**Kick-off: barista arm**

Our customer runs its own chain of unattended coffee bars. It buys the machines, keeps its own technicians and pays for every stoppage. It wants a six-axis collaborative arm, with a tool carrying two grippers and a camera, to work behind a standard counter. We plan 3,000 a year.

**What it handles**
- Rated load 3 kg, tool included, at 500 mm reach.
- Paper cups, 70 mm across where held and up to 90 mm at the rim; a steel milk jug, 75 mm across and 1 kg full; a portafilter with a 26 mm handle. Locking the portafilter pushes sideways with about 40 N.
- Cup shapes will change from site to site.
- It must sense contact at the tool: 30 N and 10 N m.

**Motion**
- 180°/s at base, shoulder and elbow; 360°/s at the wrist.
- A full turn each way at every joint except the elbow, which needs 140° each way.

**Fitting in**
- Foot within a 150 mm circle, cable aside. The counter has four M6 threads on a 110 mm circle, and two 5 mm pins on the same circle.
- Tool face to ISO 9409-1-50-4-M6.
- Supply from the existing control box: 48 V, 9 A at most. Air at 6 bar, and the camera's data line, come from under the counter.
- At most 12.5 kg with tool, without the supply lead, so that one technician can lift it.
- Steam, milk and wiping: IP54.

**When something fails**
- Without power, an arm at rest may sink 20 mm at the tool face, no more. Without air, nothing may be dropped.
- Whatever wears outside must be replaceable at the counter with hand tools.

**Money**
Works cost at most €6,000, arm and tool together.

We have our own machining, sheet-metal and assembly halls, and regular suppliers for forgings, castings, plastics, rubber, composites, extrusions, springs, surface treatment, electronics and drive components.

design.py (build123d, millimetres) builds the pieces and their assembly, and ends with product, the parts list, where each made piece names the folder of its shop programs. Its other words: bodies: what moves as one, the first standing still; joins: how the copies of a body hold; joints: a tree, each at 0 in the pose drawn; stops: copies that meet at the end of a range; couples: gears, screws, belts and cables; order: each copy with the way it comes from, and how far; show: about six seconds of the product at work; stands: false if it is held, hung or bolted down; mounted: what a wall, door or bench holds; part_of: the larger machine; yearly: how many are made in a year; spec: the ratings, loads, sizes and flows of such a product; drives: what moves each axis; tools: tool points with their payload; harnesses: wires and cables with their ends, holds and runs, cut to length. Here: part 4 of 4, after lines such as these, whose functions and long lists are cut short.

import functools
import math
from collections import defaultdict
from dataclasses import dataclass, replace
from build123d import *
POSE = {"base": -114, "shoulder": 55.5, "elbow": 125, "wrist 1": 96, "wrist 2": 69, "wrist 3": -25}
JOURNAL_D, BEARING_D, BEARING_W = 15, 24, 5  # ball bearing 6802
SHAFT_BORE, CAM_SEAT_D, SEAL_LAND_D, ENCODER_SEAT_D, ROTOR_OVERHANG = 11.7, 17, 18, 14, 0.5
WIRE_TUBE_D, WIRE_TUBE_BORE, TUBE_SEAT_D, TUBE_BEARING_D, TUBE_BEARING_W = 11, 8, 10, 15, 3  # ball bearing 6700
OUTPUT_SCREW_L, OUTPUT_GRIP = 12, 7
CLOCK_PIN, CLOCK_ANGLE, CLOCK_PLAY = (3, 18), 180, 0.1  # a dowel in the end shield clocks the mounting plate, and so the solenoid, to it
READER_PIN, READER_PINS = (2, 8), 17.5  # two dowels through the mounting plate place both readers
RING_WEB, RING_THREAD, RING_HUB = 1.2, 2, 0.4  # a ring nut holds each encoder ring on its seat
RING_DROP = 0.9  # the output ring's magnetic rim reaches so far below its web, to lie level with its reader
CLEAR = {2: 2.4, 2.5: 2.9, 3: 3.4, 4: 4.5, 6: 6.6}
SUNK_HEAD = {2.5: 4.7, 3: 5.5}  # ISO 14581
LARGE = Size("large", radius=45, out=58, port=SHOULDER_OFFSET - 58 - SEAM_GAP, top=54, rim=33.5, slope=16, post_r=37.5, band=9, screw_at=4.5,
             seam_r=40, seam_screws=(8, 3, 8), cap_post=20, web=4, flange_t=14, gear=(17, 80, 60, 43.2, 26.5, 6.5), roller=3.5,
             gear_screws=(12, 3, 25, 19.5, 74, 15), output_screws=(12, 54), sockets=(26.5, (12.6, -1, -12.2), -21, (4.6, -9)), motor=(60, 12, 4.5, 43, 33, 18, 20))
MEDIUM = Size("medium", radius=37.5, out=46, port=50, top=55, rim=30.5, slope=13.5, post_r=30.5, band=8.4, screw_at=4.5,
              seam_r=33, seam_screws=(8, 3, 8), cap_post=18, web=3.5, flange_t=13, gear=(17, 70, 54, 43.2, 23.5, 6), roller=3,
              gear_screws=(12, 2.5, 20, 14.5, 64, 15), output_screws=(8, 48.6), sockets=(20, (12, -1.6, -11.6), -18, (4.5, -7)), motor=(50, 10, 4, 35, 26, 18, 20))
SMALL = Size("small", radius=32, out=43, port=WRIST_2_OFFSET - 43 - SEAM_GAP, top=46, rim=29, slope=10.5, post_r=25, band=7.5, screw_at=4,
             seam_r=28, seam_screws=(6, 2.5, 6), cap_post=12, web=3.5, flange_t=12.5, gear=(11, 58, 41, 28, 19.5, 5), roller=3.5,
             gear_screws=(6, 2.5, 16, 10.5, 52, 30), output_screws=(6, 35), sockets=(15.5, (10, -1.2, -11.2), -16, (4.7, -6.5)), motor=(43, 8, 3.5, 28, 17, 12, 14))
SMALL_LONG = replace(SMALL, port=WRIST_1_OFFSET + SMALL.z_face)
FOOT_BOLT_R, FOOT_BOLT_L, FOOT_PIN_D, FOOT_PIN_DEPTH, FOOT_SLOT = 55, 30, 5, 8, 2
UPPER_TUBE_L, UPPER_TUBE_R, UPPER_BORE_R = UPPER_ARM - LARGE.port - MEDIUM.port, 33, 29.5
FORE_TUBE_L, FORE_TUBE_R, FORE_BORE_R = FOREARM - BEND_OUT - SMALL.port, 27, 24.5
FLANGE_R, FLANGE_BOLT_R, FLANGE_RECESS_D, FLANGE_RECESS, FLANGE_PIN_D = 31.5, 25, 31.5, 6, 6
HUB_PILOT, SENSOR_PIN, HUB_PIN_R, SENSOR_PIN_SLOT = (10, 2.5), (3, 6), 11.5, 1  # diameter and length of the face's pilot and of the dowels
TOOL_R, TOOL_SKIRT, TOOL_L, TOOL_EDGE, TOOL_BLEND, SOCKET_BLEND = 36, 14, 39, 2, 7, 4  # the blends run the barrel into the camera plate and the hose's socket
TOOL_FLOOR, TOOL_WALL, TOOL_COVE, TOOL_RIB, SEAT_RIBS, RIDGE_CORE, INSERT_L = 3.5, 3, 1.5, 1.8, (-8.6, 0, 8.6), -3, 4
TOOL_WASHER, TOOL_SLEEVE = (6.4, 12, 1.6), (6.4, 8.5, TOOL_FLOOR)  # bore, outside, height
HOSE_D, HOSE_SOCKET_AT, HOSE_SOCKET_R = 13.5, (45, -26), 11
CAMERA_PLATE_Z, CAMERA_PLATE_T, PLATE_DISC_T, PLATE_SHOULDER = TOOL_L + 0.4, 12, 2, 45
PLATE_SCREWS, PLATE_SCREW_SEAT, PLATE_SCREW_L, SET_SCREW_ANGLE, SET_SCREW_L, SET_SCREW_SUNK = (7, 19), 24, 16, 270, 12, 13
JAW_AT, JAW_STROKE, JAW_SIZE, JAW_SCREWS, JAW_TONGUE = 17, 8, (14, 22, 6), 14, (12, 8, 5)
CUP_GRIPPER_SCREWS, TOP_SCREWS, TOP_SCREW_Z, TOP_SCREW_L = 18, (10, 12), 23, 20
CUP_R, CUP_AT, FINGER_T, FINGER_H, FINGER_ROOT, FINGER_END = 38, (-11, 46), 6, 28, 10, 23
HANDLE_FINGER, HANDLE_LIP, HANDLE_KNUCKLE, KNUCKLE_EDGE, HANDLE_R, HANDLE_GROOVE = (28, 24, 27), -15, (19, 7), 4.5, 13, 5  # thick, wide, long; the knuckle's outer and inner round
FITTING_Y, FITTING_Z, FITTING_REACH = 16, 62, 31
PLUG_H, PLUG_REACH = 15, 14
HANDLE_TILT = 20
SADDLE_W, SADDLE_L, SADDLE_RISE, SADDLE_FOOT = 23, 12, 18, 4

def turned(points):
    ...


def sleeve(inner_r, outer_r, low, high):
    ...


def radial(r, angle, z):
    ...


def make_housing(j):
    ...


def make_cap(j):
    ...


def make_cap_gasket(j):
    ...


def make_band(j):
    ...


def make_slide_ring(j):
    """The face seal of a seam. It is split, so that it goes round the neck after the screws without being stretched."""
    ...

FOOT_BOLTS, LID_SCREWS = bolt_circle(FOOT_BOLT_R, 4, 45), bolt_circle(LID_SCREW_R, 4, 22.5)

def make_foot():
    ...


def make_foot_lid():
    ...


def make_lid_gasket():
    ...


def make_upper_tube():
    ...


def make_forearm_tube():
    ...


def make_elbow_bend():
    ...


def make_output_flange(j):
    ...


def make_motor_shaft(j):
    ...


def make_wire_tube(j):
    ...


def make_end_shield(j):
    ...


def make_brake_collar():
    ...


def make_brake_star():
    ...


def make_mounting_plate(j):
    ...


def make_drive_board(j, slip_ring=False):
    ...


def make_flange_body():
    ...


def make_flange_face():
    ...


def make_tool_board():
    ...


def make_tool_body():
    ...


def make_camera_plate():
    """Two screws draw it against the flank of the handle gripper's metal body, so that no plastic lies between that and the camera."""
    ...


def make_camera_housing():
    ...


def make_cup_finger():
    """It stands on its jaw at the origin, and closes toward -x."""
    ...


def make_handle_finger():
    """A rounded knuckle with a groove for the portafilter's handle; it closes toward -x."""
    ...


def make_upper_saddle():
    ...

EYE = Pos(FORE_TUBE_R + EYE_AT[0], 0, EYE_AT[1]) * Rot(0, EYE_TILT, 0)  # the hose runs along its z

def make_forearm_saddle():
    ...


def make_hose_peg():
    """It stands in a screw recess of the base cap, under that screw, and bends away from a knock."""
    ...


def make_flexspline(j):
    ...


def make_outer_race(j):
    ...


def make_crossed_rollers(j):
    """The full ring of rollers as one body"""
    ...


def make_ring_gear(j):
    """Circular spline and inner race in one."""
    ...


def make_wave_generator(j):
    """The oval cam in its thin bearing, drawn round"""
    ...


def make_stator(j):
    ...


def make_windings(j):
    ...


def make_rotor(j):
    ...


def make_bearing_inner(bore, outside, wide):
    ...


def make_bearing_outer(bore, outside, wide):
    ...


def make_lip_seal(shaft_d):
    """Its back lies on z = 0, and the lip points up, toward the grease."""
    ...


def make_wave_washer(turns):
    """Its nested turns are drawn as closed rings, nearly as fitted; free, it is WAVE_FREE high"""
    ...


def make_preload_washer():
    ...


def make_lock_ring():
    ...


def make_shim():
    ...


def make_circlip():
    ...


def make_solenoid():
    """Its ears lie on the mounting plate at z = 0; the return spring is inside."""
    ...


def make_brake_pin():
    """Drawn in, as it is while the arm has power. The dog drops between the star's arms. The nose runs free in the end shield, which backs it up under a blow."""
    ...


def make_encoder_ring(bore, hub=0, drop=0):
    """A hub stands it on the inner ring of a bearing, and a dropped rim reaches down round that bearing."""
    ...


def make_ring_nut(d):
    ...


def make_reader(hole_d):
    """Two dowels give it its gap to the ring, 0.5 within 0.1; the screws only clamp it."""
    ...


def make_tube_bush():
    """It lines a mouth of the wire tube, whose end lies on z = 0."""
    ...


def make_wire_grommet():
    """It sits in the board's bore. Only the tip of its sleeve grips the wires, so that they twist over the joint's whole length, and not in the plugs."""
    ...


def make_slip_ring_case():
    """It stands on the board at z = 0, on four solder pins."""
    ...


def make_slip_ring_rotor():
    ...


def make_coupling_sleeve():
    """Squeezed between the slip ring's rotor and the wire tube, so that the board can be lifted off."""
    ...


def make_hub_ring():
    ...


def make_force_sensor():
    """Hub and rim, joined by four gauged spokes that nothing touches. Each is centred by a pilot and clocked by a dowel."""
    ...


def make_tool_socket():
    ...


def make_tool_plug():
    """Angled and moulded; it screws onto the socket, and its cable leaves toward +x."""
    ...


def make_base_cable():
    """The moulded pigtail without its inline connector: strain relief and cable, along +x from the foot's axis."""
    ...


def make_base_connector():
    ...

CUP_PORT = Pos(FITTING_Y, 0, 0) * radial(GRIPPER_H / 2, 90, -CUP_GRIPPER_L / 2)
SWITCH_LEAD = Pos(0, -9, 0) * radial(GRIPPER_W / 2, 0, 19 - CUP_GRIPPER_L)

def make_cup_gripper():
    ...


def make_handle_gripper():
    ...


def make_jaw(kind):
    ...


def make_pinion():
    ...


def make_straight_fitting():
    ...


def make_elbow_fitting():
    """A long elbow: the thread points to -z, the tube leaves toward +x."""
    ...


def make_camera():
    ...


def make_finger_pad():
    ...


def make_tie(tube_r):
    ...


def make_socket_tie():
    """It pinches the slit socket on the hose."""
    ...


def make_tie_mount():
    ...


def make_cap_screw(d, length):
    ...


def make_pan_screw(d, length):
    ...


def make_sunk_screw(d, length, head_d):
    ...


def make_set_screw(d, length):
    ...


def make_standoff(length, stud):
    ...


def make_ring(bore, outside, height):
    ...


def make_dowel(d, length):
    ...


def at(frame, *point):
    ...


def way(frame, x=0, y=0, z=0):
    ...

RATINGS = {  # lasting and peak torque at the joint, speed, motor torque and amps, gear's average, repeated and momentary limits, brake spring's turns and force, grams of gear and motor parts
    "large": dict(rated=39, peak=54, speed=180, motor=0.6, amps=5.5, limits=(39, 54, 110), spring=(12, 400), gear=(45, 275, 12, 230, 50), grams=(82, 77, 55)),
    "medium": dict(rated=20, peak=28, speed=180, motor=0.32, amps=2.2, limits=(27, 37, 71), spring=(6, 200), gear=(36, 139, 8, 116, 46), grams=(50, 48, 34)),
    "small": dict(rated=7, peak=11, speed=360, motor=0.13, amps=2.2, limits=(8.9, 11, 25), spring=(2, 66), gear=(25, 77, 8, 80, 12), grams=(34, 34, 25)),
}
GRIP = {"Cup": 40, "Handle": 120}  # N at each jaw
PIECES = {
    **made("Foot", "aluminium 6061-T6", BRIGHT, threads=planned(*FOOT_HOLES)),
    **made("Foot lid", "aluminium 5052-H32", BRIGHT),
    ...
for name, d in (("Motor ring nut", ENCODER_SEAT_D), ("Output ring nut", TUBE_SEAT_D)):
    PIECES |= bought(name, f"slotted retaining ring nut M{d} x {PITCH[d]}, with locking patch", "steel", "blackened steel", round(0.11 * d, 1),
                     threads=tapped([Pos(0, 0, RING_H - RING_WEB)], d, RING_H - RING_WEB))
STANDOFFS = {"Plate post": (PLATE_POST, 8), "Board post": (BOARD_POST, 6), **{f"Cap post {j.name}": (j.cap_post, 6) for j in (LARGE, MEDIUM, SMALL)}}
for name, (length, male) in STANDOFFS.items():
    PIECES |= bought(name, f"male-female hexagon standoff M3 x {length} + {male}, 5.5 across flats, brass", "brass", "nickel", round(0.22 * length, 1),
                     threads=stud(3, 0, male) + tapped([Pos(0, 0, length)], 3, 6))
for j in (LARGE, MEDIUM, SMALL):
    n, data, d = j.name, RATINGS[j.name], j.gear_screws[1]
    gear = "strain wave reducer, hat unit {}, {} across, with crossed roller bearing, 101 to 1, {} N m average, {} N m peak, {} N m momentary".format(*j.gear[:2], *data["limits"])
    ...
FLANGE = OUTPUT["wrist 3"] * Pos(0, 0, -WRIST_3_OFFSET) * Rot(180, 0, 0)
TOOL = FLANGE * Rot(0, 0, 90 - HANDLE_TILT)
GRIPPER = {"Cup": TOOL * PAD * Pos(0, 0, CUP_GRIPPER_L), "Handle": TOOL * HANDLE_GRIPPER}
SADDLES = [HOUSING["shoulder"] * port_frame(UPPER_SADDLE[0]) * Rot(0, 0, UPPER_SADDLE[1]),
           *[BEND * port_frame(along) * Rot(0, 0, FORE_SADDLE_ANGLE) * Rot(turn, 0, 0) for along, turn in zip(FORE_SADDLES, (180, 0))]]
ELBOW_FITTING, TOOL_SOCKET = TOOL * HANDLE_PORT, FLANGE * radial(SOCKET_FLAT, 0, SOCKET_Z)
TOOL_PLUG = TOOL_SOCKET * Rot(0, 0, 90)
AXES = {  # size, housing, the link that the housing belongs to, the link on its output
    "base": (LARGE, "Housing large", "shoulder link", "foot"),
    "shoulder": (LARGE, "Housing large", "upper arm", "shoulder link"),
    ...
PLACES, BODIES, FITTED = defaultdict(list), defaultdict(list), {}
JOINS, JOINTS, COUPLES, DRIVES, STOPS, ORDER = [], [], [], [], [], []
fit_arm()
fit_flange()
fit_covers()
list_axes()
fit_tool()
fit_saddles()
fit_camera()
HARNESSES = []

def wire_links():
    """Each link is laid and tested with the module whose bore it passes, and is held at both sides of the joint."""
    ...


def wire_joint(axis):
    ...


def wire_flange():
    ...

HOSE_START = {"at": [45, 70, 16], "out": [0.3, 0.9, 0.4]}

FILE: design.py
HOSE_LOOPS = {  # free length, and the points that the fitter leads it by
    "base": (900, [74, 150, 33], [105, 235, 40], [137, 310, 72], [160, 335, 150], [157, 285, 220],
             [133, 205, 235], [100, 122, 215], [68, 42, 190], [38, -40, 185], [37, -90, 205]),
    "elbow": (330, [75, -117, 273], [130, -113, 305], [175, -73, 320], [177, -20, 326], [150, 14, 332], [115, 20, 337]),
    "forearm": (84, [44, 9, 347]),
    "wrist": (780, [0, 110, 323], [-10, 248, 284], [-10, 327, 168], [-34, 312, 83], [-58, 251, 72], [-96, 124, 115]),
    "tool": (205, at(TOOL, 88, 62, -25), at(TOOL, 55, 5, -52)),
    "cup air": (100, at(TOOL, 75, 62, -8)),
    "handle air": (150, at(TOOL, 75, 62, -8), at(TOOL, 35, 40, 10)),
}
HOSE_FORK = {"at": at(TOOL, 119, 101, 3), "along": way(TOOL, -0.76, -0.53, -0.29)}  # the air lines leave the hose at the foot of its last loop


def wire_hose():
    socket = TOOL * Pos(*HOSE_SOCKET_AT)
    cup_air, handle_air = GRIPPER["Cup"] * CUP_PORT * Pos(0, 0, 12), ELBOW_FITTING * radial(14, 0, FITTING_REACH)
    end = lambda copy, by, place: {"on": copy, "by": by, "at": at(place, 0, 0, 0), "out": way(place, z=1)}
    hose = lambda *via: {"via": list(via), "cover": "grey conduit 10"}
    saddles = {f"s{k}": {"by": copy, "at": at(place, 0, 0, 0), "along": way(place, z=1)} for k, (copy, place) in enumerate(zip(
        ("Upper saddle-1", "Forearm saddle-1", "Forearm saddle-2"),
        [place * eye for place, eye in zip(SADDLES, (Pos(UPPER_TUBE_R + SADDLE_RISE, 0, 0), EYE * Rot(180, 0, 0), EYE))]), 1)}
    HARNESSES.append({
        "name": "hose",
        "after": "Forearm tie-2",
        "ends": {"counter": {"by": "open", **HOSE_START},
                 "camera": end("Camera-1", "M8 4", socket * Pos(0, 0, CAMERA_PLATE_Z + CAMERA_PLATE_T) * Rot(180, 0, 0)),
                 "cup": end("Straight fitting-1", "fitting", cup_air), "handle": end("Elbow fitting-1", "fitting", handle_air)},
        "holds": {**saddles, "fork": HOSE_FORK,
                  "socket": {"by": "Tool body-1", "at": at(socket, 0, 0, -TOOL_SKIRT / 2), "along": way(socket, z=1), "after": "Socket tie-1"}},
        "runs": [hose("counter", *HOSE_LOOPS["base"], "s1", *HOSE_LOOPS["elbow"], "s2", *HOSE_LOOPS["forearm"], "s3", *HOSE_LOOPS["wrist"], "fork", *HOSE_LOOPS["tool"], "socket"),
                 ["socket", 28.5, "camera"], ["fork", *HOSE_LOOPS["cup air"], "cup"], ["fork", *HOSE_LOOPS["handle air"], "handle"]],
        "cables": [{"kind": "USB robot cable", "d": 4, "from": "counter", "to": "camera", "amps": 0.3},
                   *[{"kind": "PU hose 4x2.5", "d": 4, "from": "counter", "to": gripper} for gripper in ("cup", "handle")]]})
    HARNESSES.append({
        "name": "jaw switch",
        "ends": {"a": end("Tool socket-1", "M8 8", TOOL_PLUG * radial(PLUG_REACH, 0, PLUG_H)) | {"drawn": "Tool plug-1"},
                 "b": end("Cup gripper-1", "lead", GRIPPER["Cup"] * SWITCH_LEAD)},
        "runs": [["a", 67, at(TOOL, 35, -27, -31), at(TOOL, 37, -15, -31), at(TOOL, 42, -4, -30), "b"]],
        "cables": [{"kind": "3x0.14 PUR cable", "d": 3, "from": "a", "to": "b",
                    "cores": [["+24V", "5", "1", "brown", 0.02], ["GND", "8", "2", "blue", 0.02], ["DI0", "4", "3", "black", 0.01]]}]})


wire_links()
for axis in AXES:
    wire_joint(axis)
wire_flange()
wire_hose()


def copies(piece, shape):
    return [place * shape for place in PLACES[piece]]


if __name__ == "__main__":
    assembly = Compound(children=[
        *copies("Foot", make_foot()),  # Foot
        *copies("Foot lid", make_foot_lid()),  # Foot lid
        *copies("Lid gasket", make_lid_gasket()),  # Lid gasket
        *copies("Upper tube", make_upper_tube()),  # Upper tube
        *copies("Elbow bend", make_elbow_bend()),  # Elbow bend
        *copies("Forearm tube", make_forearm_tube()),  # Forearm tube
        *copies("Housing large", make_housing(LARGE)),  # Housing large
        *copies("Housing medium", make_housing(MEDIUM)),  # Housing medium
        *copies("Housing small", make_housing(SMALL)),  # Housing small
        *copies("Housing long", make_housing(SMALL_LONG)),  # Housing long
        *copies("Cap large", make_cap(LARGE)),  # Cap large
        *copies("Cap medium", make_cap(MEDIUM)),  # Cap medium
        *copies("Cap small", make_cap(SMALL)),  # Cap small
        *copies("Cap gasket large", make_cap_gasket(LARGE)),  # Cap gasket large
        *copies("Cap gasket medium", make_cap_gasket(MEDIUM)),  # Cap gasket medium
        *copies("Cap gasket small", make_cap_gasket(SMALL)),  # Cap gasket small
        *copies("Band large", make_band(LARGE)),  # Band large
        *copies("Band medium", make_band(MEDIUM)),  # Band medium
        *copies("Band small", make_band(SMALL)),  # Band small
        *copies("Slide ring large", make_slide_ring(LARGE)),  # Slide ring large
        *copies("Slide ring medium", make_slide_ring(MEDIUM)),  # Slide ring medium
        *copies("Slide ring small", make_slide_ring(SMALL)),  # Slide ring small
        *copies("Output flange large", make_output_flange(LARGE)),  # Output flange large
        *copies("Output flange medium", make_output_flange(MEDIUM)),  # Output flange medium
        *copies("Output flange small", make_output_flange(SMALL)),  # Output flange small
        *copies("Motor shaft large", make_motor_shaft(LARGE)),  # Motor shaft large
        *copies("Motor shaft medium", make_motor_shaft(MEDIUM)),  # Motor shaft medium
        *copies("Motor shaft small", make_motor_shaft(SMALL)),  # Motor shaft small
        *copies("Wire tube large", make_wire_tube(LARGE)),  # Wire tube large
        *copies("Wire tube medium", make_wire_tube(MEDIUM)),  # Wire tube medium
        *copies("Wire tube small", make_wire_tube(SMALL)),  # Wire tube small
        *copies("End shield large", make_end_shield(LARGE)),  # End shield large
        *copies("End shield medium", make_end_shield(MEDIUM)),  # End shield medium
        *copies("End shield small", make_end_shield(SMALL)),  # End shield small
        *copies("Mounting plate large", make_mounting_plate(LARGE)),  # Mounting plate large
        *copies("Mounting plate medium", make_mounting_plate(MEDIUM)),  # Mounting plate medium
        *copies("Mounting plate small", make_mounting_plate(SMALL)),  # Mounting plate small
        *copies("Drive board large", make_drive_board(LARGE)),  # Drive board large
        *copies("Drive board medium", make_drive_board(MEDIUM)),  # Drive board medium
        *copies("Drive board small", make_drive_board(SMALL)),  # Drive board small
        *copies("Drive board endless", make_drive_board(SMALL, slip_ring=True)),  # Drive board endless
        *copies("Brake collar", make_brake_collar()),  # Brake collar
        *copies("Brake star", make_brake_star()),  # Brake star
        *copies("Flange body", make_flange_body()),  # Flange body
        *copies("Flange face", make_flange_face()),  # Flange face
        *copies("Tool board", make_tool_board()),  # Tool board
        *copies("Tool body", make_tool_body()),  # Tool body
        *copies("Camera plate", make_camera_plate()),  # Camera plate
        *copies("Camera housing", make_camera_housing()),  # Camera housing
        *copies("Cup finger", make_cup_finger()),  # Cup finger
        *copies("Handle finger", make_handle_finger()),  # Handle finger
        *copies("Hose peg", make_hose_peg()),  # Hose peg
        *copies("Upper saddle", make_upper_saddle()),  # Upper saddle
        *copies("Forearm saddle", make_forearm_saddle()),  # Forearm saddle
        *copies("Flexspline large", make_flexspline(LARGE)),  # Flexspline large
        *copies("Flexspline medium", make_flexspline(MEDIUM)),  # Flexspline medium
        *copies("Flexspline small", make_flexspline(SMALL)),  # Flexspline small
        *copies("Outer race large", make_outer_race(LARGE)),  # Outer race large
        *copies("Outer race medium", make_outer_race(MEDIUM)),  # Outer race medium
        *copies("Outer race small", make_outer_race(SMALL)),  # Outer race small
        *copies("Crossed rollers large", make_crossed_rollers(LARGE)),  # Crossed rollers large
        *copies("Crossed rollers medium", make_crossed_rollers(MEDIUM)),  # Crossed rollers medium
        *copies("Crossed rollers small", make_crossed_rollers(SMALL)),  # Crossed rollers small
        *copies("Ring gear large", make_ring_gear(LARGE)),  # Ring gear large
        *copies("Ring gear medium", make_ring_gear(MEDIUM)),  # Ring gear medium
        *copies("Ring gear small", make_ring_gear(SMALL)),  # Ring gear small
        *copies("Wave generator large", make_wave_generator(LARGE)),  # Wave generator large
        *copies("Wave generator medium", make_wave_generator(MEDIUM)),  # Wave generator medium
        *copies("Wave generator small", make_wave_generator(SMALL)),  # Wave generator small
        *copies("Stator large", make_stator(LARGE)),  # Stator large
        *copies("Stator medium", make_stator(MEDIUM)),  # Stator medium
        *copies("Stator small", make_stator(SMALL)),  # Stator small
        *copies("Windings large", make_windings(LARGE)),  # Windings large
        *copies("Windings medium", make_windings(MEDIUM)),  # Windings medium
        *copies("Windings small", make_windings(SMALL)),  # Windings small
        *copies("Rotor large", make_rotor(LARGE)),  # Rotor large
        *copies("Rotor medium", make_rotor(MEDIUM)),  # Rotor medium
        *copies("Rotor small", make_rotor(SMALL)),  # Rotor small
        *copies("Wave washer large", make_wave_washer(RATINGS["large"]["spring"][0])),  # Wave washer large
        *copies("Wave washer medium", make_wave_washer(RATINGS["medium"]["spring"][0])),  # Wave washer medium
        *copies("Wave washer small", make_wave_washer(RATINGS["small"]["spring"][0])),  # Wave washer small
        *copies("Preload washer", make_preload_washer()),  # Preload washer
        *copies("Lock ring", make_lock_ring()),  # Lock ring
        *copies("Coupling sleeve", make_coupling_sleeve()),  # Coupling sleeve
        *copies("Hub ring", make_hub_ring()),  # Hub ring
        *copies("Circlip", make_circlip()),  # Circlip
        *copies("Solenoid", make_solenoid()),  # Solenoid
        *copies("Brake pin", make_brake_pin()),  # Brake pin
        *copies("Tube bush", make_tube_bush()),  # Tube bush
        *copies("Slip ring case", make_slip_ring_case()),  # Slip ring case
        *copies("Slip ring rotor", make_slip_ring_rotor()),  # Slip ring rotor
        *copies("Force sensor", make_force_sensor()),  # Force sensor
        *copies("Tool socket", make_tool_socket()),  # Tool socket
        *copies("Tool plug", make_tool_plug()),  # Tool plug
        *copies("Base cable", make_base_cable()),  # Base cable
        *copies("Base connector", make_base_connector()),  # Base connector
        *copies("Cup gripper", make_cup_gripper()),  # Cup gripper
        *copies("Handle gripper", make_handle_gripper()),  # Handle gripper
        *copies("Straight fitting", make_straight_fitting()),  # Straight fitting
        *copies("Elbow fitting", make_elbow_fitting()),  # Elbow fitting
        *copies("Camera", make_camera()),  # Camera
        *copies("Finger pad", make_finger_pad()),  # Finger pad
        *copies("Bearing inner ring", make_bearing_inner(JOURNAL_D, BEARING_D, BEARING_W)),  # Bearing inner ring
        *copies("Bearing outer ring", make_bearing_outer(JOURNAL_D, BEARING_D, BEARING_W)),  # Bearing outer ring
        *copies("Tube bearing inner ring", make_bearing_inner(TUBE_SEAT_D, TUBE_BEARING_D, TUBE_BEARING_W)),  # Tube bearing inner ring
        *copies("Tube bearing outer ring", make_bearing_outer(TUBE_SEAT_D, TUBE_BEARING_D, TUBE_BEARING_W)),  # Tube bearing outer ring
        *copies("Motor ring nut", make_ring_nut(ENCODER_SEAT_D)),  # Motor ring nut
        *copies("Output ring nut", make_ring_nut(TUBE_SEAT_D)),  # Output ring nut
        *copies("Wire grommet", make_wire_grommet()),  # Wire grommet
        *copies("Front seal", make_lip_seal(JOURNAL_D)),  # Front seal
        *copies("Bulkhead seal", make_lip_seal(SEAL_LAND_D)),  # Bulkhead seal
        *copies("Brake shim", make_shim()),  # Brake shim
        *copies("Motor encoder ring", make_encoder_ring(ENCODER_SEAT_D)),  # Motor encoder ring
        *copies("Output encoder ring", make_encoder_ring(TUBE_SEAT_D, RING_HUB, RING_DROP)),  # Output encoder ring
        *copies("Motor reader", make_reader(2)),  # Motor reader
        *copies("Output reader", make_reader(CLEAR[2])),  # Output reader
        *copies("Cup pinion", make_pinion()),  # Cup pinion
        *copies("Handle pinion", make_pinion()),  # Handle pinion
        *copies("Cup jaw", make_jaw("Cup")),  # Cup jaw
        *copies("Handle jaw", make_jaw("Handle")),  # Handle jaw
        *copies("Upper tie", make_tie(UPPER_TUBE_R)),  # Upper tie
        *copies("Forearm tie", make_tie(FORE_TUBE_R)),  # Forearm tie
        *copies("Socket tie", make_socket_tie()),  # Socket tie
        *copies("Tie mount", make_tie_mount()),  # Tie mount
        *copies("Plate screw", make_cap_screw(3, PLATE_SCREW_L)),  # Plate screw
        *copies("Plate post", make_standoff(*STANDOFFS["Plate post"])),  # Plate post
        *copies("Board post", make_standoff(*STANDOFFS["Board post"])),  # Board post
        *copies("Cap post large", make_standoff(*STANDOFFS["Cap post large"])),  # Cap post large
        *copies("Cap post medium", make_standoff(*STANDOFFS["Cap post medium"])),  # Cap post medium
        *copies("Cap post small", make_standoff(*STANDOFFS["Cap post small"])),  # Cap post small
        *copies("Gear screw large", make_cap_screw(*LARGE.gear_screws[1:3])),  # Gear screw large
        *copies("Gear screw medium", make_cap_screw(*MEDIUM.gear_screws[1:3])),  # Gear screw medium
        *copies("Gear screw small", make_cap_screw(*SMALL.gear_screws[1:3])),  # Gear screw small
        *copies("Output screw M3", make_cap_screw(3, OUTPUT_SCREW_L)),  # Output screw M3
        *copies("Output screw M2.5", make_cap_screw(2.5, OUTPUT_SCREW_L)),  # Output screw M2.5
        *copies("Seam screw M3", make_sunk_screw(*LARGE.seam_screws[1:], SUNK_HEAD[3])),  # Seam screw M3
        *copies("Seam screw M2.5", make_sunk_screw(*SMALL.seam_screws[1:], SUNK_HEAD[2.5])),  # Seam screw M2.5
        *copies("Foot bolt", make_cap_screw(6, FOOT_BOLT_L)),  # Foot bolt
        *copies("Pan screw", make_pan_screw(3, 6)),  # Pan screw
        *copies("Cap screw", make_pan_screw(3, 6)),  # Cap screw
        *copies("Peg screw", make_pan_screw(3, 16)),  # Peg screw
        *copies("Earth screw", make_pan_screw(4, 8)),  # Earth screw
        *copies("Small screw", make_cap_screw(2, 4)),  # Small screw
        *copies("Board screw", make_cap_screw(2, 6)),  # Board screw
        *copies("Reader screw", make_cap_screw(2, 8)),  # Reader screw
        *copies("Sensor screw", make_cap_screw(3, 10)),  # Sensor screw
        *copies("Tool bolt", make_cap_screw(6, 12)),  # Tool bolt
        *copies("Tool washer", make_ring(*TOOL_WASHER)),  # Tool washer
        *copies("Tool sleeve", make_ring(*TOOL_SLEEVE)),  # Tool sleeve
        *copies("Tool dowel", make_dowel(FLANGE_PIN_D, 12)),  # Tool dowel
        *copies("Sensor dowel", make_dowel(*SENSOR_PIN)),  # Sensor dowel
        *copies("Plate dowel", make_dowel(*CLOCK_PIN)),  # Plate dowel
        *copies("Reader dowel", make_dowel(*READER_PIN)),  # Reader dowel
        *copies("Rim screw", make_cap_screw(3, 8)),  # Rim screw
        *copies("Top screw", make_sunk_screw(3, TOP_SCREW_L, SUNK_HEAD[3])),  # Top screw
        *copies("Gripper screw", make_cap_screw(4, 25)),  # Gripper screw
        *copies("Insert", turned(sleeve(2, 2.5, -INSERT_L, 0))),  # Insert
        *copies("Finger screw", make_cap_screw(3, 8)),  # Finger screw
        *copies("Camera screw", make_pan_screw(3, 12)),  # Camera screw
        *copies("Housing screw", make_pan_screw(2.9, 16)),  # Housing screw
        *copies("Set screw", make_set_screw(4, SET_SCREW_L)),  # Set screw
    ])


def level(base, shoulder, elbow, swivel, tilt=0):
    """A move that ends with the fifth axis upright, and the cup tilted by so much."""
    upright = POSE["shoulder"] + shoulder + POSE["elbow"] + elbow - 90 - POSE["wrist 1"]
    move = dict(zip(AXES, (base, shoulder, elbow, upright, swivel, tilt - HANDLE_TILT - POSE["wrist 3"])))
    return move


ANCHORS = [f"Foot bolt-{k + 1}" for k in range(len(FOOT_BOLTS))]  # they go into the counter
FINGER_FRAMES = {kind: PLACES[f"{kind} finger"][0] for kind in GRIP}
LOADS = [{"on": "Flange face-1", "newtons": 30, "way": [0, 0, -1], "at": at(FLANGE, 0, 0, 0)},
         *[{"on": f"{kind} finger-1", "newtons": GRIP[kind], "way": way(FINGER_FRAMES[kind], x=1), "at": at(FINGER_FRAMES[kind], x, 0, z)}
           for kind, x, z in (("Cup", CUP_AT[0] + CUP_R, CUP_AT[1]), ("Handle", HANDLE_LIP + HANDLE_GROOVE, HANDLE_FINGER[2] / 2))],
         *[{"joint": axis, "newton_metres": RATINGS[j.name]["peak"]} for axis, (j, *_) in AXES.items()]]
AIR = [{"of": "air", "bar": 6, "in": at(fitting, *mouth), "out": at(fitting, 0, 0, -3), "bore": 1.5}  # the valves are under the counter
       for fitting, mouth in ((GRIPPER["Cup"] * CUP_PORT, (0, 0, 10)), (ELBOW_FITTING, (12, 0, FITTING_REACH)))]

product = {
    "name": "Six-axis barista arm, 3 kg, with double gripper and camera",
    "yearly": 3000,
    "pieces": PIECES,
    "bodies": dict(BODIES),
    "joins": JOINS,
    "joints": JOINTS,
    "stops": STOPS,
    "couples": COUPLES,
    "drives": DRIVES,
    "tools": [{"on": "Flange face-1", "at": at(FLANGE, 0, 0, 0), "payload_kg": 3}],
    "harnesses": HARNESSES,
    "order": ORDER,
    "show": [
        {"move": level(base=-90, shoulder=65, elbow=-15, swivel=25, tilt=-180), "seconds": 1.3},
        {"move": {"cup grip": JAW_STROKE}, "seconds": 0.3},
        {"move": level(base=-90, shoulder=40, elbow=-25, swivel=25, tilt=-180), "seconds": 0.5},
        {"move": level(base=15, shoulder=25, elbow=-20, swivel=-20), "seconds": 1.3},
        {"move": level(base=15, shoulder=15, elbow=-25, swivel=10, tilt=-40), "seconds": 0.7},
        {"move": level(base=55, shoulder=75, elbow=-45, swivel=45), "seconds": 1.1},
        {"move": {"cup grip": 0}, "seconds": 0.3},
        {"move": dict.fromkeys(AXES, 0), "seconds": 1.1},
        {"move": {"handle grip": 3}, "seconds": 0.3},
    ],
    "stands": False,
    "part_of": "coffee station",
    "mounted": ["Foot-1", *ANCHORS],
    "spec": {"grams": 11000, "volts": 48, "watts": 100, "ip": 54, "loads": LOADS, "flows": AIR,
             "mates": [["Foot-1", "PCD 110"], ["Flange face-1", "PCD 50"]]},
}
